Subject: Moving bridge for our loading gantries

We build gantry loaders that feed machine tools. We need the moving part: a bridge that rolls on our runway, a carriage along it, and a vertical ram with a driven wrist. We expect 40 a year and can pay about 18,000 euros each. Our customers repair them in plain workshops, so wearing parts should be stock items.

It carries 100 kg, gripper included. Strokes between end stops are 1,850 mm of travel at 0.8 m/s, 950 mm across at 1 m/s and 1,000 mm vertically at 1 m/s. Bridge and carriage ramp at 2 m/s2. The gripper flange must reach at least 2.2 m below the bridge's mounting faces and rise to 1.6 m or less. Headroom above those faces is 1.6 m. The lowest 900 mm enters machines full of coolant and chips, so keep motors out of it.

Our runway carriages are 1,873 mm apart. Give us a flat face over each, at least 500 x 110 mm and 14 mm thick, which we drill ourselves. The racks, 1,640 mm apart, are helical, module 4, 19°31'42"; we set their height. The runway takes 600 kg moving, payload included, and has its own buffers and overtravel switches. Its cable chain ends on the bridge with two M6 screws 100 mm apart and pulls with 100 N.

The gripper takes twelve M6 screws: 95, 148 and 201 mm either side of the ram's centre, in two rows 32 mm apart. Its helical gear, module 3 at the same angle, needs 75 Nm at 600 degrees/s and two turns each way, all at your pinion; we place the gear to suit.

Our cabinet has four 400 V servo drives and 24 V. For travel, please use the brake servo we stock: 155 mm flange, 14.5 Nm at 3,000 rpm.

An overrun must not wreck anything, and a fitter must be able to remove the lifting drive with the arm held. Packed, it must fit 3.5 x 1.6 x 0.85 m.

## Design

I draw the machine as it ships, lying on its side: x is down in service, y runs along the beam, and z is the direction of travel.

**A long arm beside a short beam**

The reach settles the ram. With 1,260 mm out of the carriage when raised and 2,260 mm when lowered, the flange stands 1,447 to 2,447 mm below the mounting faces. A one-piece ram 2,850 mm long then rises 1,403 mm above them, which the headroom allows, so I need no telescope.

In normal running the worst sideways load is the bridge's ramp at full reach. Ram and payload count as 280 N at the flange, 2,565 mm below the beam's centre, or 718 Nm of twist. A closed 203.2 mm square tube with 7.94 mm wall has a torsion constant of about 5.9 x 10^7 mm4. With the carriage at mid-span, half the twist goes each way over 1 m, and the flange moves only about 0.2 mm. An HEB 200 wide-flange beam is heavier per metre and, in free torsion, about a hundred times softer. The tube's flat also just takes two rail seats 136 mm apart.

I hang the ram on one side of the beam, 243 mm from its centre. Two beams with the ram between them would balance it, but a second tube adds about 94 kg. I estimate 520 kg moving, payload included, so only about 80 kg is in hand.

The ram itself is the soft member. It is a 120 x 60 mm extrusion in 6063-T6, and the bridge's ramp bends it about its thin side: 3 x 69,000 x 1.6 x 10^6 / 2,260^3 gives 29 N/mm if the root is rigid. I count on 25. Much of the ram's own mass sits higher up and bends it less, so for bending the load counts as about 250 N, and the flange lags about 10 mm. A 120 x 60 x 5 steel tube would give about 55 N/mm, but its wall is too thin for rail grooves and rack threads. It would need bars welded on, and straightening afterwards. The extrusion has solid flanks for threads and dowels, and its T-slots come free. The price is a swing at an estimated 2.4 Hz, so the controller rounds its ramps over one period, 0.42 s.

**Four drives**

For travel, two motors would need a fifth drive and synchronising. I use one motor and a 34.925 mm cross shaft with a pinion at each end. The pinions have 36 teeth and advance 480 mm a turn, so 0.8 m/s is 100 rpm, and a 30:1 planetary bevel gearbox brings the stocked motor to 3,000 rpm. Its 400 Nm gives 5.2 kN, while 520 kg at 2 m/s2 needs 1.04 kN. That surplus is the cost of the common spare. Each pinion sits on a keyless bush good for 790 Nm, against a gearbox peak of 640 Nm. Both pinions are turned into their racks before the bushes are tightened, so they share the load. Four stock pillow blocks carry the shaft, which suits the price and the repair shops better than bored housings.

Ram and payload weigh 1.75 kN. On a module 2 pinion of 24 teeth that is 1,750 x 0.024 = 42 Nm. A 6.8 Nm servo through a 10:1 hypoid gearbox gives 64 Nm, and runs at about 3,980 rpm for 1 m/s. The motor's 12 Nm brake holds 120 Nm at the pinion, before losses. The cross axis gets the same motor, gearbox and pinion, so one spare serves both. It moves about 280 kg, which needs 560 N of its 2,660 N.

The wrist servo gives 3.2 Nm. Through a 30:1 worm that is 96 Nm before losses, and I rate it at 75 Nm. I put this gearbox 1,115 mm up the ram, away from the chips, and run a 25.4 mm shaft down to the pinion. The shaft overhangs its lower bearing, and I estimate that the pinion gives 0.6 mm at rated torque.

**Stopping, and holding the arm**

On both slides a switch trips 60 mm before a hydraulic buffer. I estimate a stop in 43 mm from 1 m/s. If the drive runs on at rated force, the ram brings 89 J of motion, 176 J from weight and motor over the 40 mm stroke, and the rotor's energy: about 315 J against the buffer's 390 J. At the drive's peak of 5.83 kN it is about 442 J, which is too much. The buffer pushes back with 9.5 kN. On the ram a steel dog takes this on two 8 mm dowels, at 9,500 / 100 = 95 MPa in shear. A flag on the beam passes the runway's overtravel switches. A 12 mm locking plunger pins the ram at 100, 300 or 500 mm out while its drive is off.

A drive that fails at another height would leave the arm on its motor brake alone. So the carriage's cover and the ram each have an M8 thread for a swivel eye, and a lever hoist between the eyes takes the 1.75 kN of ram and payload. Both threads are on the side away from the beam, where the chain hangs clear of the wrist gearbox, and the ram's is 920 mm up, above the chips. The two eyes, each with 18 mm of thread and rated for 300 kg, or 2.9 kN, in any direction, come loose in the box: they are needed only for a repair, and on the skid the ram's would have just 38 mm of room above a runner.

**What is cut, and when**

At 40 a year, patterns for castings this large would pay back slowly, so beam and carriage are welded from S235: laser-cut plates, sawn tube and flat bar. Welding pulls them out of true, so each weldment is stress-relieved whole and its seats are milled afterwards. The shape has to allow for that. The rail bars start at 14.3 mm and are cut to 11.4 mm, and what remains is the rail's shoulder. The shaft pads keep a 2.5 mm unmilled land so that the cutter passes the jack lugs. The carriage plate is plasma-cut, ground and milled. The pinions are 16MnCr5, hobbed and case-hardened, and the shafts are ground bar. The ram is sawn, milled, drilled and anodised. Servos, gearboxes, ball rails, racks, bearings, buffers and chain are bought.

**Cables, assembly and service**

The supply cables start at one connector on the tray along the beam. Three motor cables, a sensor cable and an earth wire pass through the chain to the carriage. The wrist cable goes on to the ram as a hanging loop of 1.6 m.

Rails and blocks go onto the finished beam, then buffers and carriage. The cross shaft is built up with its gearbox and lowered as a set. Jack screws set its mesh, and a shim levels the gearbox with the pillow blocks. Tray, bracket and chain follow. The ram travels beside the bridge on a timber skid and enters the carriage on site. Its far dog comes off for that, which is why the dowels have pulling threads.

**Against the email**

The model that follows doesn't yet have the changes I ask for below. They hold up the release, and so do your answers on the ramps and the supply.

- Payload 100 kg: the drives are sized for it; the arm is to be tested under load.
- Travel 1,850 mm at 0.8 m/s: met; the runway sets the ends.
- Cross 950 mm and ram 1,000 mm at 1 m/s: met between buffers. Between switches, 830 and 880 mm remain for normal work.
- Ramps of 2 m/s2: met in force, with the 10 mm lag; the rounding is to be tested. Missed in time: 0.8 / 2 = 0.4 s, and the rounding adds 0.42 s, so the bridge averages about 1 m/s2. The carriage, rounded alike, takes 1 / 2 + 0.42 = 0.92 s. Can you accept 0.82 and 0.92 s to full speed? If not, a plain ramp one swing long gives 0.8 / 0.42 = 1.9 m/s2, but its lag peaks at about 20 mm, and the swing it leaves at other heights is to be tested.
- Flange 1,447 to 2,447 mm below the faces (1,600 and 2,200 asked), 1,403 mm needed above (1,600 free): met.
- No motor in the lowest 900 mm: met; the wrist gearbox starts at 1,045 mm. But the ram's rails and rack start at 330 and 460 mm, lower than the stroke needs; both must start above 900 mm, out of the chips.
- Wrist 600 degrees/s, two turns each way: met, at 3,000 of the servo's 6,000 rpm. 75 Nm: not shown; the gearbox must be 75 / 96 = 78% efficient and rated for it, by its maker's data. The pinion's 0.6 mm exceeds the 0.25 mm that handbooks allow at this module, so the shaft needs a bearing on the pinion's other side too, and the mesh a test.
- Mounting faces 600 x 127 x 16 mm (500 x 110 x 14 asked) at 1,873 mm, racks at 1,640 mm, gripper and chain screws: met. So is the chain's pull: it acts along the 0.2 m mast, and even square to it 100 N would give only 20 Nm, under 5 MPa in its tube. A guard on the ram's end reaches 48 mm below the flange, so the gripper must straddle it.
- Moving mass 600 kg: met on estimate, with about 420 kg of machine and 100 kg of payload; to be weighed.
- Stocked motor: met. Supply: the four motors draw 9, 6, 6 and 4 A, with peaks of 25, 14, 14 and 11 A, and the 24 V side about 4.9 A. Can your cabinet give that?
- Overrun: missed at peak force, with about 442 J from the ram and 422 J from the carriage against 390 J. Larger buffers are needed, or drives that push toward a tripped switch with no more than rated force. A carriage stopped with the ram fully out also swings the arm: to be tested.
- Arm held for service: met by the plunger at three heights, and by a lever hoist at any other but the very top, where it isn't shown. The threads for its eyes are 445 mm apart along the ram when it is raised and 1,445 mm when it is lowered. With 60 mm allowed for each eye, 325 mm is left when it is raised. A stock 250 kg hoist that closes to 300 mm and has 1.5 m of lift carries 2.45 kN against 1.75 kN, but has only 25 mm to spare there, so the real lengths of eyes and hoist must be added up first.
- Packed 3.08 x 1.44 x 0.76 m (3.5 x 1.6 x 0.85 allowed): met. The ram overhangs its last board by more than 1 m and must be strapped.
- Stock wearing parts: met for bearings, rails and racks; missed for the pinions, which are made to order. All five must become catalogue pinions, with bushes and shaft seats to suit their bores, and the end screw of the lifting pinion must stay clear of the ram; where a tooth count isn't stocked, speed, torque and the gearbox's place have to be worked out again.
- 18,000 euros: not costed; a priced parts list has to come before release. Laser-cut weldments, pillow blocks and the shared slide drive serve it.

design.py (build123d, millimetres) builds the pieces and their assembly, and ends with product, the parts list, where each made piece names the folder of its shop programs. Its other words: bodies: what moves as one, the first standing still; joins: how the copies of a body hold; joints: a tree, each at 0 in the pose drawn; stops: copies that meet at the end of a range; loops: pins that close a linkage; couples: gears, screws, belts and cables; cables: drawn only; order: each copy with the way it comes from, and how far; show: about six seconds of the product at work; stands: false if it is held, hung or bolted down; mounted: what a wall, door or bench holds; part_of: the larger machine; yearly: how many are made in a year; spec: the ratings, loads, sizes and flows of such a product; drives: what moves each axis; tools: tool points with their payload; unit: two parts of one bought reducer or screw; tolerances: datums, sizes and fits that matter, by piece. Part 1 of 4:

FILE: design.py
"""Gantry robot bridge with its carriage and ram, lying on its side on a transport skid."""
import math
from collections import namedtuple

from build123d import *


# ---- Stock
SHEET, GUARD_T, THIN, PLATE, MEDIUM, THICK, STOUT, HEAVY, SLAB = 2.66, 3.04, 4.76, 6.35, 9.53, 12.7, 15.88, 19.05, 25.4
SHIM = 0.91  # nominal; each shim's thickness is chosen on assembly
CLEAR = {4: 4.5, 5: 5.5, 6: 6.6, 8: 9, 10: 11, 12: 13.5}  # ISO 273, medium
COUNTERBORE = {6: 11, 8: 15, 10: 18}
SOCKET_HEAD = {4: (7, 3), 5: (8.5, 4), 6: (10, 5), 8: (13, 6), 10: (16, 8), 12: (18, 10), 14: (21, 12)}
FIT = 0.03  # play of a keyed hub or a spigot
DOWEL_OVER = 0.01  # an m6 pin in its reamed hole
LEAD_IN = 1
EDGE_BREAK, DEBURR = 0.5, 0.25  # cut edges of pieces too large to tumble: by the chamfer mill, and by hand
WASHER_8 = (16, 8.4, 1.6)  # ISO 7089

# ---- Skid
TIMBER_T, TIMBER_W = 38, 89
SKID_W, SKID_L = 1130, 2390
PILOT_D, PILOT_DEPTH = 3.3, 25
SKID_CORNER, SKID_TURN = (-898, 128), -7.8
DECK = TIMBER_W + TIMBER_T
RUNNER_X = [x + s * TIMBER_T / 2 for x in (TIMBER_T, SKID_W / 2, SKID_W - TIMBER_T) for s in (-1, 1)]
BOARD_Y = [SKID_L / 2 + y for y in (-1150, -1060, -540, 0, 540, 1060, 1150)]
SKID_SCREW_Y = (-25, 0, 25)

# ---- Beam weldment
BEAM, BEAM_WALL, BEAM_R, BEAM_L = 203.2, 7.94, 16, 2000
END_PLATE_L, END_PLATE_W, END_PLATE_T = 600, 127, 16
HALF, MID = BEAM / 2, BEAM_L / 2
BEAM_Z = DECK + END_PLATE_L / 2
TOP, BOTTOM = BEAM_Z + HALF, BEAM_Z - HALF
GUSSET_Y, GUSSET_L, GUSSET_H, GUSSET_TOE, GUSSET_R = 64, 161, 192, 17, 250
PAD_T, PAD_L, PAD_W = 16, 178, 60
PAD_LAND = 2.5  # stays unmilled beside each jack lug, so that the cutter passes the lug
PAD_Y = [MID + y for y in (-760, -190, 190, 760)]
LUG_H, JACK_Z, JACK_L = 48, 26, 35
GEARBOX_PAD_L, GEARBOX_PAD_W = 162, 190
GEARBOX_JACKS = (-70, 0, 70)
VENT_D, VENT_Y = 8, 230

# ---- Travel drive
Gear = namedtuple("Gear", "module teeth helix width bore key_w key_depth holes hole_d hole_circle recess_d recess", defaults=(0, 0))
Shaft = namedtuple("Shaft", "d length key_w key_h key_sunk screw")
Motor = namedtuple("Motor", "side flange spigot circle screw shaft_d shaft_l case_l journal")
Guide = namedtuple("Guide", "w h screw head_d head_h height block_w block_l steel_l flange_t across along bolt")
HELIX = -19.53  # left hand, for catalogue racks of 19 deg 31 min 42 s
BUSH_D, BUSH_L, BUSH_FLANGE_D, BUSH_FLANGE_L = 47, 32, 65, 17  # keyless locking bush 35 x 47, good for 790 Nm; a pinion takes 430 Nm at most
MAIN_PINION = Gear(4, 36, HELIX, 40, BUSH_D, 0, 0, 6, 22, 84)
PINION_Y = 160
CROSS_SHAFT_D, CROSS_SHAFT_L = 34.925, BEAM_L - 2 * (PINION_Y - BUSH_FLANGE_L)
BLOCK_H, BLOCK_L, BLOCK_BASE, BLOCK_BOLTS = 95, 166, 18, 127  # UCPH207
INSERT_SHORT, INSERT_LONG, INSERT_D = 17.5, 25.4, 48
SHAFT_X, SHAFT_Z = 60, TOP + PAD_T + BLOCK_H
CUBE, CUBE_W, COVER_D, COVER_T, HOLLOW_D = 140, 120, 130, 10, 50
CUBE_BORE, INPUT_BORE = 120, 62
STAGE_END, NECK_END, ADAPTER_END = 170, 185, 236
SHRINK_D, SHRINK_FROM, SHRINK_TO, HUB_TO = 110, 71, 96, 118
FOOT_L, FOOT_T = 150, BLOCK_H - CUBE / 2 - SHIM  # a shim brings the hollow shaft level with the pillow blocks
FOOT_SLOT = 16  # the foot follows the pillow blocks 3.5 either way
FOOT_BOLTS, CUBE_BOLTS, FOOT_SUNK = (124, 164), (110, 90), 11
TRAVEL_MOTOR = Motor(155, 12, 130, 165, 10, 32, 58, 108, 35)  # IEC 60072 flange FF165
SLIDE_MOTOR = Motor(100, 10, 95, 115, 8, 19, 40, 160, 25)  # IEC 60072 flange FF115
SMALL_MOTOR = Motor(80, 8, 70, 90, 6, 19, 40, 130, 20)
SHIELD_L, MOTOR_CAP_L, SOCKET_UP, SEAM = 54, 12, 30, 1
Clamp = namedtuple("Clamp", "hub screw length radius seat z")
BIG_CLAMP, SMALL_CLAMP = Clamp(76, 8, 25, 24, 7, 19), Clamp(46, 5, 16, 15, 4.5, 18)  # slit coupling hubs
BEVEL_RATIO, PLANET_RATIO, PLANET_R = 3, 10, 25
TRAVEL_STROKE = 1850

# ---- End stops of both slides: a switch, then a hydraulic buffer
# From 1 m/s with the full load the drives stop in 43 mm, 10 ms of delay included.
# If they run on at their rated force, the ram brings 315 J to its buffer and the carriage 295 J; a buffer takes 390 J, at about 9.5 kN.
SWITCH_LEAD, SWITCH_GAP, SWITCH_L = 60, 2.5, 50
BUFFER_D, BUFFER_PITCH, BUFFER_L, BUFFER_STROKE, BUFFER_CAP, BUFFER_NUT = 24, 1.5, 160, 40, (20, 10), (31, 8)
CAM_L = SWITCH_LEAD + BUFFER_STROKE + 10  # a cam or dog covers its switch to the end of the buffer's stroke

# ---- Cross axis
RAIL_25 = Guide(23, 22, 6, 11, 9, 36, 70, 84, 58, 14, 57, 45, 8)  # HGR25 rail, HGW25 block
RAIL_20 = Guide(20, 17.5, 5, 9.5, 8.5, 30, 63, 77.5, 50.5, 10, 53, 40, 6)  # HGR20 rail, HGW20 block
SEAT_W, SEAT_BAR, SEAT_T = 31.75, 14.287, 11.4  # what the cutter leaves of the bar's height is the datum shoulder
RAIL_X, RAIL_L, RAIL_PITCH = 68, 1440, 60
GUIDE_Y = (917, 1230)
CROSS_STROKE, CROSS_MIDDLE = 950, -60  # buffer to buffer, and its middle from where the carriage stands
CROSS_ENDS = [CROSS_MIDDLE + s * CROSS_STROKE / 2 for s in (-1, 1)]
RAIL_Y, RAIL_Z = sum(GUIDE_Y) / 2 + CROSS_MIDDLE, BOTTOM - SEAT_T
RACK_PINION = Gear(2, 24, 0, 36, 25, 8, 3.3, 0, 0, 0, 34, 7)  # washer and screw lie in the recess, clear of the ram
RACK_HUB = RACK_PINION.width - RACK_PINION.recess
RACK_TEETH, RACK_SIDE, RACK_HOLES, RACK_HOLE_BACK, RACK_SUNK = 160, 24, 8, 14, 7
RACK_L = RACK_TEETH * math.pi * RACK_PINION.module
RACK_R = RACK_PINION.module * RACK_PINION.teeth / 2
RACK_PIN = (6, 35)  # dowels take each rack's thrust: two in the cross rack, one in each rack of the ram
DIAMOND_D, DIAMOND_LAND, DIAMOND_W = 5.9, 1, 4.5  # the second pin of a ram rack leaves 0.05 each way across it and 0.24 along it, for the scatter of the holes' distance
DIAMOND_H, DIAMOND_SHANK = 10, (8, 12)
BACKLASH = 0.05  # of the module
RACK_WASHER = (32, CLEAR[6], 3)
ANGLE_CUBE, ANGLE_SPIGOT, ANGLE_END, ANGLE_SHOULDER, ANGLE_RATIO = 90, 60, 110, 28, 10
ANGLE_FLANGE, ANGLE_FLANGE_T, ANGLE_BOLTS = (96, 124), 10, (64, 108)  # screwed on from the gearbox's own side
MESH_PLAY = 1.5  # slots let each gearbox slide so far toward its rack or away, to set the backlash
CROSS_DRIVE, RAM_DRIVE_X = (20, 1136), -226
CROSS_RACK = 9 / 8  # of a whole length
RACK_X, RACK_Y = CROSS_DRIVE[0] - RACK_R, CROSS_DRIVE[1] - 9 * RACK_L / RACK_TEETH
SWITCH_XY, CAM_W = [(CROSS_DRIVE[0], y) for y in (1064, 1215)], 20
BUFFER_DROP, BUFFER_SEATS = 60, (104, 62)  # from the beam to the buffers, and from each buffer's cap to its lug
BUFFER_FOOT, BUFFER_BOLTS, BUFFER_GUSSET, BUFFER_GUSSET_X = (170, 90), [(s * RAIL_X, y) for s in (-1, 1) for y in (-8, 32)], (70, 100), 45

# ---- Carriage
CARRIAGE_T, CARRIAGE_SUNK, POCKET = 31, 11, 2
CARRIAGE_TOP = RAIL_Z - RAIL_25.height + POCKET
CARRIAGE_Z = CARRIAGE_TOP - CARRIAGE_T
BOX_Y, BOX_HALF, BOX_X0, BOX_X1, BOX_H = 950, 136, -120, 305, 100
CARRIAGE_FAR, CARRIAGE_STEP, CARRIAGE_COVE = 1285, 135, 70
POCKET_EDGE, POCKET_HALF, POCKET_R = 118, 50, 10
TAIL_X, TAIL_HALF = -356, 82
RIB_X, RIB_W = (-70, 127, 265), 30
RAM_BLOCK_X, RAM_BLOCK_Z = (RIB_X[0], RIB_X[2]), 35
WALL_WINDOWS = (58, 188)
REBATE, REBATE_H = STOUT - THICK, RAM_BLOCK_Z + RAIL_20.block_w / 2  # the ram blocks' seat and shoulder in each wall, milled after welding
COVER_SCREW_X, COVER_SCREW_DEPTH = (*RIB_X, 5), 16
RAM_STROKE, RAM_IN = 1000, 1260  # buffer to buffer, and what stands out of the box at the least
RAM_BUFFER_X, RAM_BUFFER_Z, RAM_BUFFER_SEAT = (235, -105), 83, 118  # the caps' faces, and from each cap to its lug
DOG_X, DOG_W, DOG_H, DOG_SUNK, DOG_PIN = 44, 25.4, 28.575, 9, (8, 45)
PULL_THREAD, PULL_DEPTH = 5, 8  # ISO 8735, in the top of each dog's dowels
DOG_BOLTS, DOG_PINS = ([(0, s * y) for s in (-1, 1)] for y in (40, 20))
WALL_SWITCH, TAIL_SWITCH = (RAM_BUFFER_X[0] + SWITCH_LEAD, 80), (RAM_BUFFER_X[1] - SWITCH_LEAD, 1001)
LOCK_AT, LOCK_THREAD, LOCK_PITCH, LOCK_PIN, LOCK_AT_STROKE = (-140, BOX_Y), 20, 1.5, 12, (100, 300, 500)  # pins the ram while its drive is worked on
GRIP, GRIP_BOLTS, GRIP_BORES = (30, 58, 24), [(0, s * 21) for s in (-1, 1)], (-8, 8)
CARRIAGE_GRIP, RAM_GRIP = (225, 1140), (DOG_X, 1000)  # the ends of the wrist cable's hanging loop
HOIST_COVER, HOIST_RAM = (200, -118), (-DOG_X, 920)  # M8 threads for a lever hoist's swivel eyes, which come loose in the box: in the cover, and in the ram's solid flank from below

# ---- Cable chain, tray and bracket
TRAY_Y, TRAY_L, TRAY_W, TRAY_H, TRAY_R = 85, 1750, 176, 44, 3
LINK_PITCH, LINK_H, LINK_W, LINK_LEAF, LINK_BEND = 75, 58, 160, 5, 36
TRAY_Z = TOP - TRAY_W / 2
TRAY_SCREWS = [(y, s * 50) for y in (40, 460, 880, 1290, 1710) for s in (-1, 1)]
CHAIN_START = (-HALF - SHEET - LINK_H / 2 - 4, 1125)
N_LINKS, LINKS_IN_TRAY, CHAIN_BOW, UPPER_RUN = 20, 9, (0, 10, 26, 59, 92, 126, 159), 175  # headings, degrees from the tray
CHAIN_Z = TRAY_Z - LINK_W / 2
CHAIN_END_L, CHAIN_BOLTS = 90, [(68, s * 50) for s in (-1, 1)]
LANES = {"cross": (40, 11), "wrist": (55, 11), "sensors": (70, 8), "ram": (100, 11), "earth": (122, 4)}  # each cable's place across the chain, and its diameter
CLAMP_AT, CLAMP_LINE = 46, 24
TUBE, TUBE_WALL, TUBE_R = 38.1, 4.76, 7
POST_X, POST_Y, POST_TOP, UPPER_END, LOWER_END = -389, 924, 567, -598, -296
LOWER_Z, UPPER_Z, STUB_Z, STUB_L = CARRIAGE_TOP + HEAVY + TUBE / 2, POST_TOP - TUBE / 2, TRAY_Z, 112
BRACKET_FOOT, BRACKET_FOOT_X, BRACKET_BOLTS = (64, 108), -322, (34, 78)
CHAIN_PLATE_L, CHAIN_PLATE_W = 76, 156
TAB_L, TAB_W = 62, 72
JUNCTION, JUNCTION_LID, JUNCTION_AT, JUNCTION_BOLTS = (108, 68, 56), 26, (-430, 531), 60
GLANDS, GLAND_PITCH = 5, 18
CONNECTOR_Y, CONNECTOR_BOLTS = 1730, 130
TRAY_EARTH, CARRIAGE_EARTH = (1500, 60), (-315, 1008)  # M6 earth screws on bare spots

# ---- Fittings on the beam
MAST_AT, MAST_L, MAST_FOOT, MAST_BOLTS, MAST_HEAD = (-68, 1868), 200, (50, 100), 76, (60, 140)
STOP_Y, STOP_FOOT, STOP_FOOT_X, STOP_BOLTS = 1650, (112, 70), 56, [(-42, -20), (-42, 20)]
STOP_ROOT, STOP_L, STOP_W, STOP_RISE = 34, 222, 50, 14
CLIPS, TIE_MOUNT = [(-54, 772), (-62, 1775)], (-64, 203)

# ---- Ram and wrist drive
RAM_W, RAM_H, RAM_L = 120, 60, 2850
RAM_END, RAM_TURN = (-645, 205), 1.3
GROOVE, GROOVE_W = 2, RAIL_20.w + 0.05  # each rail lies in a milled groove, whose flanks take its side load
BOX_INSIDE = RAM_W / 2 - GROOVE + RAIL_20.height
SLOT_Z, SLOT_LIP, SLOT_DEPTH = (RAM_H / 2 - 18, RAM_H / 2 + 18), 4.5, 10  # 8 mm T-slots for M8 nuts
RAM_RAIL_L = 2520
RAM_RAIL_Y = RAM_L - RAM_RAIL_L / 2
RAM_RACK_X, RAM_RACK_FROM, SHORT_RACK = -30, 460, 3 / 8  # two whole lengths and a part of one
RAM_RACKS = [(RAM_RACK_FROM + (k + share / 2) * RACK_L, share) for k, share in enumerate((1, 1, SHORT_RACK))]
OUTLET, OUTLET_AT, OUTLET_DEPTH = (110, 18), (-30, 170), 11
RAM_M5, RAM_DRAINS = [(24, 114), (24, 152)], [(s * 22, 2415) for s in (-1, 1)]
GUARD_OUT, GUARD_LAP, GUARD_R, GUARD_X, GUARD_Y, GUARD_EYE_Y, GUARD_EYE = 48, 55, 4, 22, 36, -16, 13
GUARD_CUT, GUARD_GAP = 22, 2
WING_ALONG, WING_OUT, WING_H, WING_R, WING_GUSSET = 150, 160, 58, 5, 122
WING_BOLT_Y, WING_HOLE_X, WING_HOLE_Z = (45, 105), (35, 88, 141), (-16, 16)
WING_BOLT_L = 140  # the bolts pass through the ram and both wings
WRIST_D = 25.4
WRIST_PINION = Gear(3, 30, HELIX, 40, WRIST_D - 0.04, 8, 3.3, 5, 14, 58)  # pressed on over its key
WRIST_Z, WRIST_PINION_Y, WRIST_BLOCK_Y, WRIST_BOX_Y = 78, 155, 255, 1115
WORM_HALF, WORM_TOP, WORM_W, WORM_OFFSET, WORM_END, WORM_TILT, WORM_RATIO = 45, 88, 140, 56, 235, 7, 30
WORM_BOLTS = [(32, 75), (-32, 75), (-32, -32), (32, -32)]
WORM_HUB = WORM_W + 4
WRIST_SHAFT = Shaft(WRIST_D, WRIST_BOX_Y + WORM_HUB / 2 + 0.2 - WRIST_PINION_Y, 8, 7, 4, 10)  # each end screw draws its washer onto the shaft's own end
WRIST_KEYS = [(WRIST_PINION.width / 2, 32), (WRIST_BOX_Y - WRIST_PINION_Y, 80)]  # DIN 6885; the middle, from the pinion's end, and the length
SMALL_BLOCK_H, SMALL_BLOCK_BOLTS, SMALL_SHORT, SMALL_LONG, SMALL_INSERT_D = 36.5, 56, 14.3, 19.8, 36  # UCPA205
WRIST_SPACER = (34, 25.6, WRIST_BLOCK_Y - SMALL_SHORT - WRIST_PINION_Y - WRIST_PINION.width)
WRIST_WASHER = (36, CLEAR[10], 5)
SUPPORT_OUT = STOUT + MEDIUM  # the bearing's plate lies on the support's base, and is welded to it round the lap
WRIST_X = -RAM_W / 2 - SUPPORT_OUT - SMALL_BLOCK_H
SUPPORT_END, SUPPORT_BASE, SUPPORT_PLATE, SUPPORT_BOLT_Y, SUPPORT_TAIL = 285, (87, 64), (55, 88), (212, 308), 37
TORQUE_X, TORQUE_Y, TORQUE_FOOT, TORQUE_BOLTS = DOG_X / 2, WRIST_BOX_Y + (WORM_W + MEDIUM) / 2, (68, 56), (DOG_X, 36)

UP, DOWN, RIGHT, LEFT, FAR, NEAR = (0, 0, 1), (0, 0, -1), (1, 0, 0), (-1, 0, 0), (0, 1, 0), (0, -1, 0)
CUT = Mode.SUBTRACT
ON_BASE = (Align.CENTER, Align.CENTER, Align.MIN)
FLIP = Rot(180, 0, 0)


# ---- Places and patterns
def pose(origin, z=UP, x=RIGHT):
    return Plane(origin, x_dir=x, z_dir=z).location


def grid(across, along, centre=(0, 0)):
    return [(centre[0] + i * across / 2, centre[1] + j * along / 2) for i in (-1, 1) for j in (-1, 1)]


def row(length, pitch):
    count = round(length / pitch)
    return [(k - (count - 1) / 2) * pitch for k in range(count)]


def rack_screws(share):
    return row(share * RACK_L, RACK_L / RACK_HOLES)


def rack_pins(share):
    return [s * (share - 0.5 / RACK_HOLES) * RACK_L / 2 for s in (-1, 1)]


def polar(r, degrees):
    return r * math.cos(math.radians(degrees)), r * math.sin(math.radians(degrees))


def circle_of(d, count, start=0):
    return [polar(d / 2, start + 360 * k / count) for k in range(count)]


def spots(frame, points, z=0, turn=Location()):
    return [frame * Pos(x, y, z) * turn for x, y in points]


def point(frame, x=0, y=0, z=0):
    return list((frame * Pos(x, y, z)).position)


def way(frame, x=0, y=0, z=1):
    return list((frame * Pos(x, y, z)).position - frame.position)


def chain_turns(rolled=0, upper=UPPER_RUN):
    """Each link's heading when so many more links have rolled down into the tray."""
    marks, turns = [*CHAIN_BOW, upper, upper], []
    for k in range(N_LINKS):
        at = min(max(k + 1 - LINKS_IN_TRAY - rolled, 0), len(CHAIN_BOW))
        turns.append(marks[int(at)] + (marks[int(at) + 1] - marks[int(at)]) * (at % 1))
    return turns


def chain_places(turns):
    """Each link's rear pivot and heading from the fixed end on; last, the moving end's."""
    places, (x, y) = [], CHAIN_START
    for turn in [*turns, 180]:
        places.append(Location((x, y, CHAIN_Z), (0, 0, -90 - turn)))
        dx, dy = polar(LINK_PITCH, -90 - turn)
        x, y = x + dx, y + dy
    return places


SKID = Location((*SKID_CORNER, 0), (0, 0, SKID_TURN))
RAM = Location((*RAM_END, DECK), (0, 0, RAM_TURN))
DRIVE = pose((SHAFT_X, MID, SHAFT_Z), NEAR)
INPUT = pose((SHAFT_X, MID, SHAFT_Z), RIGHT, FAR)
CROSS_BOX = pose((*CROSS_DRIVE, CARRIAGE_Z))
RAM_DRIVE = (RAM_DRIVE_X, BOX_Y + RAM_RACK_X + RACK_R)
RAM_BOX = pose((*RAM_DRIVE, CARRIAGE_TOP), DOWN, NEAR)
ANGLE_INPUT = pose((-ANGLE_END, 0, -ANGLE_FLANGE_T - ANGLE_CUBE / 2), RIGHT, FAR)
WORM_ON_RAM = pose((WRIST_X, WRIST_BOX_Y, WRIST_Z), NEAR) * Rot(0, 0, -WORM_TILT)
WORM_BOX = RAM * WORM_ON_RAM
WORM_INPUT = pose((WORM_END, WORM_OFFSET, 0), LEFT, UP)
BIG_MOTOR = INPUT * Pos(0, 0, -ADAPTER_END)
SLIDE_MOTORS = [CROSS_BOX * ANGLE_INPUT * Rot(0, 0, -90), RAM_BOX * ANGLE_INPUT * Rot(0, 0, 180)]
WRIST_MOTOR = WORM_BOX * WORM_INPUT
*LINKS, MOVING_END = chain_places(chain_turns())
RAIL_HOLES, RAM_RAIL_HOLES = row(RAIL_L, RAIL_PITCH), row(RAM_RAIL_L, RAIL_PITCH)
SEAT_M6 = [(s * RAIL_X, RAIL_Y + y) for s in (-1, 1) for y in RAIL_HOLES] + [(RACK_X - RACK_HOLE_BACK, RACK_Y + y) for y in rack_screws(CROSS_RACK)]
SEAT_PINS = [(RACK_X - RACK_HOLE_BACK, RACK_Y + y) for y in rack_pins(CROSS_RACK)]
BUFFER_Y = [y + end for y, end in zip((BOX_Y - BOX_HALF, CARRIAGE_FAR), CROSS_ENDS)]
BUFFER_FEET = [pose((0, y + s * (seat + BUFFER_FOOT[1] / 2), BOTTOM), DOWN, (-s, 0, 0)) for y, seat, s in zip(BUFFER_Y, BUFFER_SEATS, (-1, 1))]
BEAM_M10 = [tuple(point(foot, *p)[:2]) for foot in BUFFER_FEET for p in BUFFER_BOLTS]
CAM_Y = [y + end - s * (SWITCH_LEAD - CAM_L / 2) for (_, y), end, s in zip(SWITCH_XY, CROSS_ENDS, (-1, 1))]
ANGLE_BOLT_XY = grid(*ANGLE_BOLTS, CROSS_DRIVE) + grid(*ANGLE_BOLTS[::-1], RAM_DRIVE)
COVER_SCREW_XY = [(x, y) for y in (-BOX_INSIDE - THICK / 2, BOX_INSIDE + SHIM + THICK / 2) for x in COVER_SCREW_X]
GUIDE_XY = [(s * RAIL_X, y) for s in (-1, 1) for y in GUIDE_Y]
GUIDE_BOLTS = [p for at in GUIDE_XY for p in grid(RAIL_25.across, RAIL_25.along, at)]
RAM_BLOCK_BOLTS = [p for x in RAM_BLOCK_X for p in grid(RAIL_20.along, RAIL_20.across, (x, RAM_BLOCK_Z))]
BRACKET_XY = grid(*BRACKET_BOLTS, (BRACKET_FOOT_X, POST_Y))
BLOCK_XY = [(s * BLOCK_BOLTS / 2, 0) for s in (-1, 1)]
MAST_XY = [(0, s * MAST_BOLTS / 2) for s in (-1, 1)]
FIXED_END_HOLES = [(CHAIN_START[1] + y - TRAY_Y, z) for y, z in CHAIN_BOLTS]
CONNECTOR_HOLES = [(CONNECTOR_Y - TRAY_Y, s * CONNECTOR_BOLTS / 2) for s in (-1, 1)]
TRAY_HOLES = TRAY_SCREWS + FIXED_END_HOLES + CONNECTOR_HOLES + [TRAY_EARTH]
BEAM_M8 = [(MAST_AT[0] + x, MAST_AT[1] + y) for x, y in MAST_XY] + [(STOP_FOOT_X + x, STOP_Y + y) for x, y in STOP_BOLTS]
BEAM_M5 = [*CLIPS, TIE_MOUNT]
JUNCTION_XY = [(s * JUNCTION_BOLTS / 2, UPPER_Z - JUNCTION_AT[1]) for s in (-1, 1)]
GUARD_XY, TORQUE_XY = [(s * GUARD_X, GUARD_Y) for s in (-1, 1)], grid(*TORQUE_BOLTS, (TORQUE_X, TORQUE_Y))
DOG_Y = [RAM_IN + BOX_X1 - x + out + s * CAM_L / 2 for x, out, s in zip(RAM_BUFFER_X, (0, RAM_STROKE), (-1, 1))]
DOG_XY, DOG_PIN_XY = ([(DOG_X + u, y + v) for y in DOG_Y for u, v in points] for points in (DOG_BOLTS, DOG_PINS))
LOCK_XY = [(0, RAM_IN + BOX_X1 - LOCK_AT[0] + out) for out in LOCK_AT_STROKE]
RAM_RACK_XY, RAM_RACK_ENDS = ([(RAM_RACK_X - RACK_HOLE_BACK, y + h) for y, share in RAM_RACKS for h in places(share)] for places in (rack_screws, rack_pins))
RAM_PIN_XY, DIAMOND_XY = RAM_RACK_ENDS[::2], RAM_RACK_ENDS[1::2]
RAM_GRIP_XY, CARRIAGE_GRIP_XY = ([(x + u, y + v) for u, v in GRIP_BOLTS] for x, y in (RAM_GRIP, CARRIAGE_GRIP))
RAM_M8, RAM_M6 = GUARD_XY + TORQUE_XY + DOG_XY, RAM_RACK_XY + RAM_GRIP_XY
WING_BOLTS = [(y, z) for y in WING_BOLT_Y for z in SLOT_Z]
RAM_TAP, RAIL_TAP, SHAFT_TAP = 23, 18, 36  # depths of holes
CHAIN_PLATE_X = POST_X - TUBE / 2 - THIN


# ---- Features
def rod(d, z0, z1, mode=Mode.ADD):
    with Locations((0, 0, min(z0, z1))):
        Cylinder(d / 2, abs(z1 - z0), align=ON_BASE, mode=mode)


def brick(x0, x1, y0, y1, z0, z1, mode=Mode.ADD):
    with Locations(((x0 + x1) / 2, (y0 + y1) / 2, (z0 + z1) / 2)):
        Box(abs(x1 - x0), abs(y1 - y0), abs(z1 - z0), mode=mode)


def holes(points, d, z0, z1):
    with Locations(*points):
        rod(d, z0, z1, CUT)


def outline(points):
    with BuildSketch(mode=Mode.PRIVATE) as sketch:
        area = sum(a[0] * b[1] - a[1] * b[0] for a, b in zip(points, [*points[1:], points[0]]))
        Polygon(*(points if area > 0 else points[::-1]), align=None)
    return sketch.sketch


def rounded(w, h, r):
    with BuildSketch(mode=Mode.PRIVATE) as sketch:
        RectangleRounded(w, h, r)
    return sketch.sketch


def fourfold(corner):
    """An outline from the points of one corner, repeated every 90 degrees."""
    return outline([(x * c - y * s, x * s + y * c) for c, s in ((1, 0), (0, 1), (-1, 0), (0, -1)) for x, y in corner])


def octagon(side, cut):
    return fourfold([(side / 2, side / 2 - cut), (side / 2 - cut, side / 2)])


def prism(sketch, z0, z1, plane=Plane.XY, mode=Mode.ADD):
    extrude(plane.offset(min(z0, z1)) * sketch, abs(z1 - z0), dir=plane.z_dir, mode=mode)


def turned(points, mode=Mode.ADD):
    revolve(Plane.XZ * outline(points), Axis.Z, mode=mode)


def ring(outside, bore, length, edge=0.5):
    with BuildPart() as part:
        rod(outside, 0, length)
        rod(bore, 0, length, CUT)
        chamfer(part.edges().filter_by(GeomType.CIRCLE), edge)
    return part.part


def plate(w, h, t, r=1, points=(), d=0):
    with BuildPart() as part:
        prism(rounded(w, h, r), 0, t)
        if points:
            holes(points, d, 0, t)
    return part.part


def break_edges(part, axis=Axis.Z, size=EDGE_BREAK):
    """Chamfers all edges of the two faces that end the part along the axis."""
    faces = part.faces().filter_by(axis).sort_by(axis)
    chamfer([*faces[0].edges(), *faces[-1].edges()], size)


def break_mouths(places, d):
    """Countersinks holes that run along +z of each place."""
    with Locations(*places):
        Cone(d / 2 + EDGE_BREAK, 0, d / 2 + EDGE_BREAK, align=ON_BASE, mode=CUT)


def square_tube(length, start=0, end=0):
    """Along x; start and end are the mitres in degrees, through the axis."""
    a, b = (TUBE * math.tan(math.radians(m)) for m in (start, end))
    with BuildPart() as part:
        prism(rounded(TUBE, TUBE, TUBE_R), -TUBE, length + TUBE, Plane.YZ)
        prism(rounded(TUBE - 2 * TUBE_WALL, TUBE - 2 * TUBE_WALL, TUBE_R - TUBE_WALL), -TUBE, length + TUBE, Plane.YZ, CUT)
        prism(outline([(-a, -TUBE), (length - b, -TUBE), (length + b, TUBE), (a, TUBE)]), -TUBE, TUBE, mode=Mode.INTERSECT)
    return part.part


def bent_section(outer, inner, t, r):
    """A sheet's cross-section between its outer and inner corner points, bent to the inside radius r."""
    with BuildSketch(mode=Mode.PRIVATE) as sketch:
        with BuildLine():
            FilletPolyline(*outer, radius=r + t)
            FilletPolyline(*inner, radius=r)
            Line(outer[0], inner[0])
            Line(outer[-1], inner[-1])
        make_face()
    return sketch.sketch


def pitch_d(gear):
    return gear.module * gear.teeth / math.cos(math.radians(gear.helix))


def tooth_face(gear):
    """The transverse section of a 20 degree involute gear, with a tooth on +x."""
    r = pitch_d(gear) / 2
    pressure = math.atan(math.tan(math.radians(20)) / math.cos(math.radians(gear.helix)))
    base, root, tip = r * math.cos(pressure), r - 1.25 * gear.module, r + gear.module

    def half_angle(radius):
        roll = math.acos(min(base / radius, 1))
        return math.degrees(math.pi / 2 / gear.teeth - BACKLASH * gear.module / 2 / r + math.tan(pressure) - pressure - math.tan(roll) + roll)

    start = max(base, root)
    radii = [start + (tip - start) * (k / 5) ** 1.5 for k in range(6)]
    with BuildSketch(mode=Mode.PRIVATE) as sketch:
        edges, step = [], 360 / gear.teeth
        for k in range(gear.teeth):
            rise, fall = ([Vector(polar(q, k * step + s * half_angle(q))) for q in radii] for s in (-1, 1))
            feet = [Vector(polar(root, k * step + a)) for a in (-half_angle(root), half_angle(root), step / 2, step - half_angle(root))]
            edges += [Edge.make_spline(rise), Edge.make_three_point_arc(rise[-1], polar(tip, k * step), fall[-1]), Edge.make_spline(fall[::-1]), Edge.make_three_point_arc(*feet[1:])]
            if root < base:
                edges += [Edge.make_line(feet[0], rise[0]), Edge.make_line(fall[0], feet[1])]
        make_face(edges)
    return sketch.face()


def twist(gear):
    return math.degrees(2 * gear.width * math.tan(math.radians(gear.helix)) / pitch_d(gear))


def pinion(gear):
    r, hub = gear.bore / 2, gear.width - gear.recess
    with BuildPart() as part:
        if gear.helix:
            add(Solid.extrude_linear_with_rotation(tooth_face(gear), (0, 0, 0), (0, 0, gear.width), twist(gear)))
        else:
            prism(tooth_face(gear), 0, gear.width)
        turned([(0, 0), (r + LEAD_IN, 0), (r, LEAD_IN), (r, hub - LEAD_IN), (r + LEAD_IN, hub), (0, hub)], CUT)
        if gear.recess:
            rod(gear.recess_d, hub, gear.width, CUT)
            fillet([e for e in part.edges().filter_by(GeomType.CIRCLE) if math.isclose(2 * e.radius, gear.recess_d) and math.isclose(e.center().Z, hub)], 0.8)
        if gear.key_w:
            brick(0, r + gear.key_depth, -gear.key_w / 2, gear.key_w / 2, 0, gear.width, CUT)  # DIN 6885 keyway
        if gear.holes:
            holes(circle_of(gear.hole_circle, gear.holes, 180 / gear.holes), gear.hole_d, 0, gear.width)
    return part.part


def slot(length, width):
    with BuildSketch(mode=Mode.PRIVATE) as sketch:
        SlotOverall(length, width)
    return sketch.sketch


def slots(points, length, width, z0, z1):
    """Slots along x."""
    for x, y in points:
        prism(Pos(x, y) * slot(length, width), z0, z1, mode=CUT)


def round_bar(d, length):
    """Along x."""
    with BuildPart() as part:
        with Locations(Plane.YZ):
            rod(d, 0, length)
        chamfer(part.edges().filter_by(GeomType.CIRCLE), 0.3)
    return part.part


# ---- Skid
def make_skid_runner():
    with BuildPart() as part:
        brick(-TIMBER_T / 2, TIMBER_T / 2, 0, SKID_L, 0, TIMBER_W)
        holes([(0, y + v) for y in BOARD_Y for v in SKID_SCREW_Y], PILOT_D, TIMBER_W - PILOT_DEPTH, TIMBER_W)
    return part.part


def make_skid_board():
    with BuildPart() as part:
        brick(0, SKID_W, -TIMBER_W / 2, TIMBER_W / 2, 0, TIMBER_T)
        with Locations(*[(x, v, TIMBER_T) for x in RUNNER_X for v in SKID_SCREW_Y]):
            CounterSinkHole(CLEAR[5] / 2, 5, counter_sink_angle=90)
    return part.part


# ---- Beam weldment
def make_beam():
    with BuildPart() as part:
        with BuildSketch(Plane.XZ.offset(-THIN)):
            RectangleRounded(BEAM, BEAM, BEAM_R)
            RectangleRounded(BEAM - 2 * BEAM_WALL, BEAM - 2 * BEAM_WALL, BEAM_R - BEAM_WALL, mode=CUT)
        extrude(amount=2 * THIN - BEAM_L)
        holes(BEAM_M8, 8, HALF - BEAM_WALL, HALF)
        holes(BEAM_M5, 5, HALF - BEAM_WALL, HALF)
        for points, d in (([(0, VENT_Y)], VENT_D), (SEAT_M6, 6), (SEAT_PINS, RACK_PIN[0]), (BEAM_M10, 10)):
            holes(points, d, -HALF, BEAM_WALL - HALF)
        with Locations(Plane.YZ):
            holes([(TRAY_Y + y, TRAY_Z - BEAM_Z - z) for y, z in TRAY_HOLES], 6, -HALF, BEAM_WALL - HALF)
    return part.part


def make_end_cap():
    return plate(BEAM, BEAM, THIN, BEAM_R)


def end_plate_blank():
    return rounded(END_PLATE_L, END_PLATE_W, 3)


def make_end_plate():
    with BuildPart() as part:
        prism(end_plate_blank(), 0, END_PLATE_T)
        break_edges(part)
    return part.part


def make_gusset():
    with BuildPart() as part:
        with BuildSketch():
            with BuildLine():
                Polyline((-GUSSET_L, GUSSET_TOE), (-GUSSET_L, 0), (0, 0), (0, GUSSET_H), (-GUSSET_TOE, GUSSET_H))
                RadiusArc((-GUSSET_TOE, GUSSET_H), (-GUSSET_L, GUSSET_TOE), GUSSET_R)
            make_face()
        extrude(amount=MEDIUM, dir=UP)
    return part.part


def drive_pad(length, width, points, d):
    with BuildPart() as part:
        prism(rounded(length, width, 1), 0, HEAVY)
        brick(-length / 2, length / 2 - PAD_LAND, -width / 2, width / 2, PAD_T, HEAVY, CUT)
        holes(points, d, 0, PAD_T)
    return part.part


def make_bearing_pad():
    return drive_pad(PAD_L, PAD_W, BLOCK_XY, 14)


def make_jack_lug():
    return plate(PAD_W, LUG_H, THICK, 2, [(0, JACK_Z - LUG_H / 2)], 10)


def make_gearbox_pad():
    return drive_pad(GEARBOX_PAD_L, GEARBOX_PAD_W, grid(*FOOT_BOLTS), 8)


def make_gearbox_lug():
    return plate(GEARBOX_PAD_W, LUG_H, THICK, 2, [(y, JACK_Z - LUG_H / 2) for y in GEARBOX_JACKS], 10)


def make_buffer_foot():
    return plate(*BUFFER_FOOT, THICK, 3, BUFFER_BOLTS, CLEAR[10])


def make_buffer_lug():  # about its buffer; as deep as the end plates, so the bridge stands on its two toes when it is laid down
    half, top, sole, knee, toe, right = BUFFER_FOOT[0] / 2, BUFFER_DROP - THICK, DECK - BOTTOM + BUFFER_DROP, -55, 30, BUFFER_GUSSET_X
    with BuildPart() as part:
        with BuildSketch() as sketch:
            Polygon((half, top), (-half, top), (-half, sole), (toe - half, sole), (toe - half, knee), (right - toe, knee), (right - toe, sole), (right, sole), align=None)
            fillet([v for v in sketch.vertices() if math.isclose(v.Y, knee)], 25)
            Circle(BUFFER_D / 2, mode=CUT)
        extrude(amount=HEAVY, dir=UP)
    return part.part


def make_buffer_gusset():
    (length, high), toe = BUFFER_GUSSET, 10
    with BuildPart() as part:
        prism(outline([(0, 0), (length, 0), (length, toe), (toe, high), (0, high)]), 0, MEDIUM)
    return part.part


def make_switch_cam():
    return plate(CAM_W, CAM_L, MEDIUM, 2)


def seat(length, shoulder, screws, pins=()):
    """A bar that is milled and drilled on the welded beam; its shoulder stands at x = shoulder."""
    with BuildPart() as part:
        Box(SEAT_W, length, SEAT_BAR, align=ON_BASE)
        brick(shoulder, -math.copysign(SEAT_W, shoulder), -length / 2, length / 2, SEAT_T, SEAT_BAR, CUT)
        holes([(0, y) for y in screws], 6, 0, SEAT_T)
        if pins:
            holes([(0, y) for y in pins], RACK_PIN[0], 0, SEAT_T)
    return part.part


RAIL_SEAT = (RAIL_L, RAIL_25.w / 2, RAIL_HOLES)  # in service the rail lies on its shoulder
RACK_SEAT = (round(CROSS_RACK * RACK_L), RACK_HOLE_BACK + RACK_PINION.module - RACK_SIDE, rack_screws(CROSS_RACK), rack_pins(CROSS_RACK))


def make_rail_seat():
    return seat(*RAIL_SEAT)


def make_rack_seat():
    return seat(*RACK_SEAT)


# ---- Fittings on the beam
def make_chain_tray():
    w = TRAY_W / 2
    with BuildPart() as part:
        section = bent_section([(-w, TRAY_H), (-w, 0), (w, 0), (w, TRAY_H)], [(SHEET - w, TRAY_H), (SHEET - w, SHEET), (w - SHEET, SHEET), (w - SHEET, TRAY_H)], SHEET, TRAY_R)
        prism(section, 0, TRAY_L, Plane.YZ)
        ends, lips = part.faces().filter_by(Axis.X), part.faces().group_by(Axis.Z)[-1]
        chamfer((ends + lips).edges(), DEBURR)
        holes(TRAY_HOLES, CLEAR[6], 0, SHEET)
    return part.part


def make_stop_arm():  # a flag that passes the overtravel switches fixed at the runway's ends; the runway's own buffers stop the bridge
    rise = math.tan(math.radians(STOP_RISE))
    heel, high = STOP_FOOT[0] - STOP_ROOT - 8, STOP_W + 14
    with BuildPart() as part:
        tip = high + STOP_L * rise
        prism(outline([(0, 0), (heel, 0), (heel, high - STOP_W + heel * rise), (STOP_L, tip - STOP_W), (STOP_L - 6, tip - 24), (STOP_L - 32, tip - 32 * rise), (0, high)]), 0, MEDIUM)
    return part.part


def make_stop_foot():
    return plate(*STOP_FOOT, THICK, 2, STOP_BOLTS, CLEAR[8])


def make_mast():
    return square_tube(MAST_L)


def make_mast_foot():
    return plate(*MAST_FOOT, PLATE, 4, MAST_XY, CLEAR[8])


def make_mast_head():  # takes the runway's cable chain
    return plate(*MAST_HEAD, THIN, 8, [(0, z) for _, z in CHAIN_BOLTS], CLEAR[6])


# ---- Travel drive
def make_cross_shaft():
    return round_bar(CROSS_SHAFT_D, CROSS_SHAFT_L)


def make_main_pinion():
    return pinion(MAIN_PINION)


def make_gearbox_foot():
    with BuildPart() as part:
        prism(rounded(FOOT_L, GEARBOX_PAD_W, 2), 0, FOOT_T)
        slots(grid(*FOOT_BOLTS), FOOT_SLOT, CLEAR[8], 0, FOOT_T)
        holes(grid(*CUBE_BOLTS), CLEAR[10], 0, FOOT_T)
        holes(grid(*CUBE_BOLTS), COUNTERBORE[10], 0, FOOT_SUNK)
    return part.part


def make_foot_shim():
    with BuildPart() as part:
        prism(rounded(FOOT_L, GEARBOX_PAD_W, 2), 0, SHIM)
        slots(grid(*FOOT_BOLTS), FOOT_SLOT, CLEAR[8], 0, SHIM)
    return part.part


# ---- Carriage
def carriage_outline():
    near, far = BOX_Y - BOX_HALF, BOX_Y + BOX_HALF
    with BuildSketch(mode=Mode.PRIVATE) as sketch:
        Polygon((BOX_X1, near), (BOX_X1, far), (CARRIAGE_STEP, far), (CARRIAGE_STEP, CARRIAGE_FAR), (BOX_X0, CARRIAGE_FAR), (BOX_X0, BOX_Y + TAIL_HALF),
                (TAIL_X, BOX_Y + TAIL_HALF), (TAIL_X, BOX_Y - TAIL_HALF), (BOX_X0, BOX_Y - TAIL_HALF), (BOX_X0, near), align=None)
        corners = sketch.vertices()
        fillet([v for v in corners if v.X in (BOX_X1, TAIL_X) or v.Y in (near, CARRIAGE_FAR)], 4)
        fillet(sketch.vertices().sort_by_distance((CARRIAGE_STEP, far, 0))[0], CARRIAGE_COVE)
        fillet([sketch.vertices().sort_by_distance((BOX_X0, BOX_Y + s * TAIL_HALF, 0))[0] for s in (-1, 1)], 30)
        with Locations((252, BOX_Y)):
            Circle(41, mode=CUT)
        with Locations((145, BOX_Y + 25)):
            RectangleRounded(46, 92, 18, mode=CUT)
        with Locations((-55, BOX_Y + 50)):
            RectangleRounded(90, 56, 24, mode=CUT)
    return Pos(0, -BOX_Y) * sketch.sketch


RECESS = (186, 88, 126, 2)  # from x, between y and y, depth
RECESS_M6, FACE_M6 = [(222, 98), (222, 116), (282, 98), (282, 116)], [(170, -108), (215, -52), (292, -60)]
SPARE_M6 = RECESS_M6 + FACE_M6


# The guide blocks' pockets, open to the plate's edges; the pair on the right locate the plate by their inner wall
BLOCK_POCKETS = [(x, y) for x in ((RAIL_X - RAIL_25.block_w / 2, POCKET_EDGE), (-RAIL_X - RAIL_25.block_w / 2 - 3, RAIL_25.block_w / 2 + 3 - RAIL_X))
                 for y in ((BOX_Y - BOX_HALF - 2 * POCKET_R, GUIDE_Y[0] + POCKET_HALF), (CARRIAGE_FAR + 2 * POCKET_R, GUIDE_Y[1] - POCKET_HALF))]


def recess_outline():
    x, y0, y1, _ = RECESS
    return Pos(BOX_X1, (y0 + y1) / 2) * slot(2 * (BOX_X1 - x), y1 - y0)


def pocket_outlines():
    return [Pos((x0 + x1) / 2, (y0 + y1) / 2 - BOX_Y) * rounded(x1 - x0, abs(y1 - y0), POCKET_R) for (x0, x1), (y0, y1) in BLOCK_POCKETS]


def spigot_slots():
    return [Pos(x, y - BOX_Y) * Rot(0, 0, turn) * slot(ANGLE_SPIGOT + 2 * MESH_PLAY, ANGLE_SPIGOT) for (x, y), turn in ((CROSS_DRIVE, 0), (RAM_DRIVE, 90))]


def make_carriage_plate():
    with BuildPart() as part:
        prism(carriage_outline(), 0, CARRIAGE_T)
        for sketches, depth in (([recess_outline()], RECESS[3]), (pocket_outlines(), POCKET), (spigot_slots(), CARRIAGE_T)):
            for sketch in sketches:
                prism(sketch, CARRIAGE_T - depth, CARRIAGE_T, mode=CUT)
        break_edges(part)
        floors = part.faces().filter_by(Axis.Z).group_by(Axis.Z)[1].edges()
        chamfer(floors.group_by(Axis.X)[-1] + floors.group_by(Axis.Y)[0] + floors.group_by(Axis.Y)[-1], EDGE_BREAK)  # the sills of recess and pockets
        holes(SPARE_M6, 6, CARRIAGE_T - 18, CARRIAGE_T)
        break_mouths(spots(Location(), FACE_M6, CARRIAGE_T, FLIP) + spots(Location(), RECESS_M6, CARRIAGE_T - RECESS[3], FLIP), 6)
        with Locations((0, -BOX_Y)):
            holes(GUIDE_BOLTS, CLEAR[8], 0, CARRIAGE_T)
            holes(GUIDE_BOLTS, COUNTERBORE[8], 0, CARRIAGE_SUNK)
            holes(ANGLE_BOLT_XY + BRACKET_XY, 8, 0, CARRIAGE_T)
            holes([*SWITCH_XY, TAIL_SWITCH], 12, 0, CARRIAGE_T)
            holes([LOCK_AT], LOCK_THREAD, 0, CARRIAGE_T)
            holes([CARRIAGE_EARTH], 6, 0, CARRIAGE_T)
            break_mouths(ANGLE_BOLT_XY + BRACKET_XY, 8)
            break_mouths([CARRIAGE_EARTH], 6)
    return part.part


def wall_blank():
    with BuildSketch(mode=Mode.PRIVATE) as sketch:
        with Locations(((BOX_X0 + BOX_X1) / 2, BOX_H / 2)):
            Rectangle(BOX_X1 - BOX_X0, BOX_H)
        with Locations(*[(x, RAM_BLOCK_Z + 4) for x in WALL_WINDOWS]):
            SlotOverall(78, 48, mode=CUT)
    return sketch.sketch


def box_wall(inward):
    """The blocks' seat is z = 0 and faces toward inward, 1 or -1."""
    across = Axis((0, 0, 0), (0, 0, inward))
    with BuildPart() as part:
        prism(wall_blank(), -inward * THICK, inward * REBATE)
        chamfer(part.faces().sort_by(across)[0].edges(), EDGE_BREAK)
        brick(BOX_X0, BOX_X1, 0, REBATE_H, 0, inward * REBATE, CUT)
        _, block_seat, shoulder = part.faces().filter_by(Axis.Z).sort_by(across)
        chamfer([*block_seat.inner_wires().edges(), *shoulder.edges()], DEBURR)
        holes(RAM_BLOCK_BOLTS, CLEAR[6], -STOUT, STOUT)
        with Locations(Plane.XZ):
            holes([(x, -inward * THICK / 2) for x in COVER_SCREW_X], 6, -COVER_SCREW_DEPTH, 0)
    return part.part


def make_carriage_wall():
    return box_wall(-1)


def make_far_wall():
    with BuildPart() as part:
        add(box_wall(1))
        holes([WALL_SWITCH], 12, -STOUT, STOUT)
    return part.part


def make_carriage_rib():
    return plate(RIB_W, BOX_H, MEDIUM)


RIB_SLOT, RIB_SLOT_Z = (52, 14), 38  # the leads' way along the far wall


def make_far_rib():
    with BuildPart() as part:
        add(make_carriage_rib())
        prism(Pos(0, RIB_SLOT_Z - BOX_H / 2) * Rot(0, 0, 90) * slot(*RIB_SLOT), 0, MEDIUM, mode=CUT)
    return part.part


def cover_blank():
    (x, y), ear, notch = CARRIAGE_GRIP, GRIP[0] / 2 + 5, (CROSS_DRIVE[0] + ANGLE_FLANGE[0] / 2 + 7, CROSS_DRIVE[1] - ANGLE_FLANGE[1] / 2 - 4 - BOX_Y)
    tip = y + GRIP[1] / 2 + 3 - BOX_Y
    with BuildSketch(mode=Mode.PRIVATE) as sketch:
        Polygon((BOX_X0, -BOX_HALF), (BOX_X1, -BOX_HALF), (BOX_X1, BOX_HALF), (x + ear, BOX_HALF), (x + ear, tip), (x - ear, tip), (x - ear, BOX_HALF),
                (notch[0], BOX_HALF), notch, (BOX_X0, notch[1]), align=None)  # an ear for the cable grip, and a notch that lets the cross gearbox out
        fillet(sketch.vertices(), 4)
        RectangleRounded(216, 160, 6, mode=CUT)  # reaches the guide block screws
        with Locations((205, 0)):
            RectangleRounded(130, 140, 30, mode=CUT)
    return sketch.sketch


FLAT_HEAD = 2.24 * 6  # ISO 10642, M6

def make_carriage_cover():
    with BuildPart() as part:
        prism(cover_blank(), 0, MEDIUM)
        break_edges(part)
        holes(COVER_SCREW_XY, CLEAR[6], 0, MEDIUM)
        with Locations(*COVER_SCREW_XY):
            Cone(FLAT_HEAD / 2, 0, FLAT_HEAD / 2, align=ON_BASE, mode=CUT)
        holes([(x, y - BOX_Y) for x, y in CARRIAGE_GRIP_XY], 6, 0, MEDIUM)
        holes([HOIST_COVER], 8, 0, MEDIUM)
    return part.part


def make_ram_stop_lug():  # about its buffer; welded to the plate and to the far wall
    with BuildPart() as part:
        brick(-BUFFER_D / 2 - 10, BOX_INSIDE + SHIM - REBATE - DOG_X, REBATE_H + 0.5 - RAM_BUFFER_Z, BOX_H - RAM_BUFFER_Z, 0, SLAB)
        rod(BUFFER_D, 0, SLAB, CUT)
    return part.part


def make_block_shim():
    with BuildPart() as part:
        prism(rounded(RAIL_20.along + 14, RAIL_20.block_w - 1, 2), 0, SHIM)
        for x, y in grid(RAIL_20.along, RAIL_20.block_w):
            prism(Pos(x, y) * Rot(0, 0, 90) * slot(RAIL_20.block_w - RAIL_20.across + CLEAR[6], CLEAR[6]), 0, SHIM, mode=CUT)
    return part.part


def make_rack_pinion():
    return pinion(RACK_PINION)


def make_rack_washer():
    return ring(*RACK_WASHER)


# ---- Chain bracket
BRACKET_LEG, BRACKET_POST, BRACKET_ARM = (LOWER_END - POST_X, 45, 0), (UPPER_Z - LOWER_Z, -45, -45), (POST_X - UPPER_END, 0, 45)  # length and mitres
ARM_HOLES = [(JUNCTION_AT[0] + x - UPPER_END, 0) for x, _ in JUNCTION_XY]


def make_bracket_leg():
    return square_tube(*BRACKET_LEG)


def make_bracket_post():
    return square_tube(*BRACKET_POST)


def make_bracket_arm():
    with BuildPart() as part:
        add(square_tube(*BRACKET_ARM))
        holes(ARM_HOLES, 4, -TUBE / 2, 0)
    return part.part


def make_bracket_stub():
    return square_tube(STUB_L)


def make_tube_cap():
    return plate(TUBE, TUBE, GUARD_T, TUBE_R)


def make_bracket_foot():
    return plate(*BRACKET_FOOT, HEAVY, 4, grid(*BRACKET_BOLTS), CLEAR[8])


CHAIN_PLATE_HOLES = [(y - CHAIN_END_L + CHAIN_PLATE_L / 2, z) for y, z in CHAIN_BOLTS]


def make_chain_plate():
    return plate(CHAIN_PLATE_L, CHAIN_PLATE_W, THIN, 12, CHAIN_PLATE_HOLES, 6)


def make_bracket_tab():
    return plate(TAB_L, TAB_W, THIN, 14, [(s * 16, 14 - TAB_W / 2) for s in (-1, 1)], CLEAR[5])


# ---- Ram
def ram_section():
    """The extruded profile as corner points: its outline and its three voids."""
    w, h, quarter = RAM_W / 2, RAM_H / 2, []
    z, lip, floor = SLOT_Z[1] - h, w - SLOT_LIP, w - SLOT_DEPTH
    quarter += [(w, z - 4.1), (lip, z - 4.1), (lip, z - 7.5), (floor, z - 7.5), (floor, z + 7.5), (lip, z + 7.5), (lip, z + 4.1), (w, z + 4.1), (w, h - 1.5), (w - 1.5, h)]
    for x in (50, 42, 16):
        quarter += [(x + 1.5, h), (x + 0.5, h - 1.2), (x - 0.5, h - 1.2), (x - 1.5, h)]
    half = quarter + [(-x, y) for x, y in quarter[::-1]]

    def void(x0, x1, y, c=3):
        return [(x0 + c, -y), (x1 - c, -y), (x1, c - y), (x1, y - c), (x1 - c, y), (x0 + c, y), (x0, y - c), (x0, c - y)]

    return half + [(-x, -y) for x, y in half], [void(-12, 12, 20), void(15, 38, 20), void(-38, -15, 20)]  # racks and dogs are screwed to the solid flanks


def make_ram():
    skin, voids = ram_section()
    across = Plane((0, 0, RAM_H / 2), x_dir=RIGHT, z_dir=NEAR)
    with BuildPart() as part:
        prism(outline(skin), -RAM_L, 0, across)
        for points in voids:
            prism(outline(points), -RAM_L, 0, across, CUT)
        break_edges(part, Axis.Y, DEBURR)
        prism(Pos(*OUTLET_AT) * Rot(0, 0, 90) * slot(*OUTLET), RAM_H - OUTLET_DEPTH, RAM_H, mode=CUT)
        chamfer(part.edges(Select.LAST).group_by(Axis.Z)[-1], EDGE_BREAK)
        for points, d in ((RAM_M8, 8), (RAM_M6, 6), (RAM_M5, 5), (RAM_DRAINS, 5), (RAM_PIN_XY, RACK_PIN[0]), (DOG_PIN_XY, DOG_PIN[0]), (LOCK_XY, LOCK_PIN + 0.5)):
            holes(points, d, RAM_H - RAM_TAP, RAM_H)
        holes(DIAMOND_XY, DIAMOND_SHANK[0], RAM_H - DIAMOND_SHANK[1] - 0.5, RAM_H)
        holes([HOIST_RAM], 8, 0, RAM_TAP)
        for s in (-1, 1):
            side = s * (RAM_W / 2 - GROOVE)
            prism(Pos(RAM_L, RAM_H / 2) * slot(2 * (RAM_RAIL_L + GROOVE_W), GROOVE_W), side, s * RAM_W / 2, Plane.YZ, CUT)
            with Locations(Plane.YZ):
                holes([(RAM_RAIL_Y + y, RAM_H / 2) for y in RAM_RAIL_HOLES], 5, side, side - s * RAIL_TAP)
        with Locations(Plane.YZ):
            holes(WING_BOLTS, CLEAR[8], -RAM_W / 2, RAM_W / 2)
    return part.part


def make_ram_guard():
    top, nose, w = RAM_H + GUARD_T, GUARD_T - GUARD_OUT, RAM_W / 2
    with BuildPart() as part:
        section = bent_section([(GUARD_LAP, top), (-GUARD_OUT, top), (-GUARD_OUT, 0), (-GUARD_GAP, 0)], [(GUARD_LAP, RAM_H), (nose, RAM_H), (nose, GUARD_T), (-GUARD_GAP, GUARD_T)], GUARD_T, GUARD_R)
        prism(section, -w, w, Plane.YZ)
        for s in (-1, 1):
            prism(outline([(s * w, GUARD_LAP), (s * w, GUARD_LAP - GUARD_CUT), (s * (w - GUARD_CUT), GUARD_LAP)]), RAM_H, top, mode=CUT)
            holes([(s * GUARD_X, GUARD_Y)], CLEAR[8], RAM_H, top)
            holes([(s * GUARD_X, GUARD_EYE_Y)], GUARD_EYE, RAM_H, top)
    return part.part


def make_ram_dog():  # trips a switch, then meets a buffer; its two dowels take the blow
    with BuildPart() as part:
        Box(DOG_W, CAM_L, DOG_H, align=ON_BASE)
        holes(DOG_BOLTS, CLEAR[8], 0, DOG_H)
        holes(DOG_BOLTS, COUNTERBORE[8], DOG_H - DOG_SUNK, DOG_H)
        holes(DOG_PINS, DOG_PIN[0], 0, DOG_H)  # reamed with the ram once the dog is screwed down
    return part.part


WING_Z = [z - RAM_H / 2 for z in SLOT_Z]


def make_wing():
    with BuildPart() as part:
        prism(bent_section([(WING_OUT, 0), (0, 0), (0, WING_ALONG)], [(WING_OUT, THIN), (THIN, THIN), (THIN, WING_ALONG)], THIN, WING_R), -WING_H / 2, WING_H / 2)
        with Locations(Plane.YZ):
            holes([(y, z) for y in WING_BOLT_Y for z in WING_Z], CLEAR[8], 0, THIN)
        with Locations(Plane.XZ):
            holes([(x, z) for x in WING_HOLE_X for z in WING_HOLE_Z], CLEAR[6], -THIN, 0)
    return part.part


def make_wing_gusset():
    toe = 6
    with BuildPart() as part:
        with BuildSketch():
            with BuildLine():
                Polyline((toe, WING_GUSSET), (0, WING_GUSSET), (0, toe), (toe, 0), (WING_GUSSET, 0), (WING_GUSSET, toe))
                RadiusArc((WING_GUSSET, toe), (toe, WING_GUSSET), 300)
            make_face()
        extrude(amount=THIN, dir=UP)
    return part.part


SUPPORT_BOLTS = [(y, z) for y in SUPPORT_BOLT_Y for z in SLOT_Z]
SMALL_BLOCK_YZ = [(WRIST_BLOCK_Y, WRIST_Z + s * SMALL_BLOCK_BOLTS / 2) for s in (-1, 1)]


def make_support_base():
    with BuildPart() as part:
        brick(-SUPPORT_BASE[0], SUPPORT_TAIL, 2, 2 + SUPPORT_BASE[1], 0, STOUT)
        with Locations((-SUPPORT_END, 0)):
            holes(SUPPORT_BOLTS, CLEAR[8], 0, STOUT)
            holes(SMALL_BLOCK_YZ[:1], COUNTERBORE[10], 0, STOUT)  # lets the lower bearing screw through
    return part.part


def make_support_plate():
    centre = SUPPORT_END - SUPPORT_PLATE[0] / 2
    return plate(*SUPPORT_PLATE, MEDIUM, 1, [(y - centre, z - WRIST_Z) for y, z in SMALL_BLOCK_YZ], CLEAR[10])


def make_support_web():
    top = WRIST_Z + SUPPORT_PLATE[1] / 2
    with BuildPart() as part:
        prism(outline([(-STOUT, 2), (-STOUT, 2 + SUPPORT_BASE[1]), (0, 2 + SUPPORT_BASE[1]), (0, 2 + SUPPORT_BASE[1] + 14), (MEDIUM - SUPPORT_OUT, top), (-SUPPORT_OUT, top), (-SUPPORT_OUT, 2)]), 0, MEDIUM)
    return part.part


TORQUE_HOLES = [tuple(point(WORM_ON_RAM, *p)[::2]) for p in WORM_BOLTS]


def make_torque_bracket():  # holds the worm gearbox by its four screws and bridges the rack
    left, right, sole, bridge, rim = TORQUE_X - TORQUE_FOOT[0] / 2, TORQUE_X + TORQUE_FOOT[0] / 2, RAM_H + THICK, RAM_H + RACK_SIDE + 6, 14
    ears = [(x + i * rim, z + j * rim) for (x, z), (i, j) in zip(TORQUE_HOLES, ((1, 1), (-1, 1), (-1, -1), (1, -1)))]
    with BuildPart() as part:
        prism(outline([(left, sole), (right, sole), (right, bridge), *ears, (ears[3][0], bridge), (left, bridge)]), 0, MEDIUM)
        fillet([e for e in part.edges().filter_by(Axis.Z) if abs(e.center().Y - sole) > 1], 5)
        holes(TORQUE_HOLES, CLEAR[8], 0, MEDIUM)
        holes([(WRIST_X, WRIST_Z)], 46, 0, MEDIUM)
    return part.part
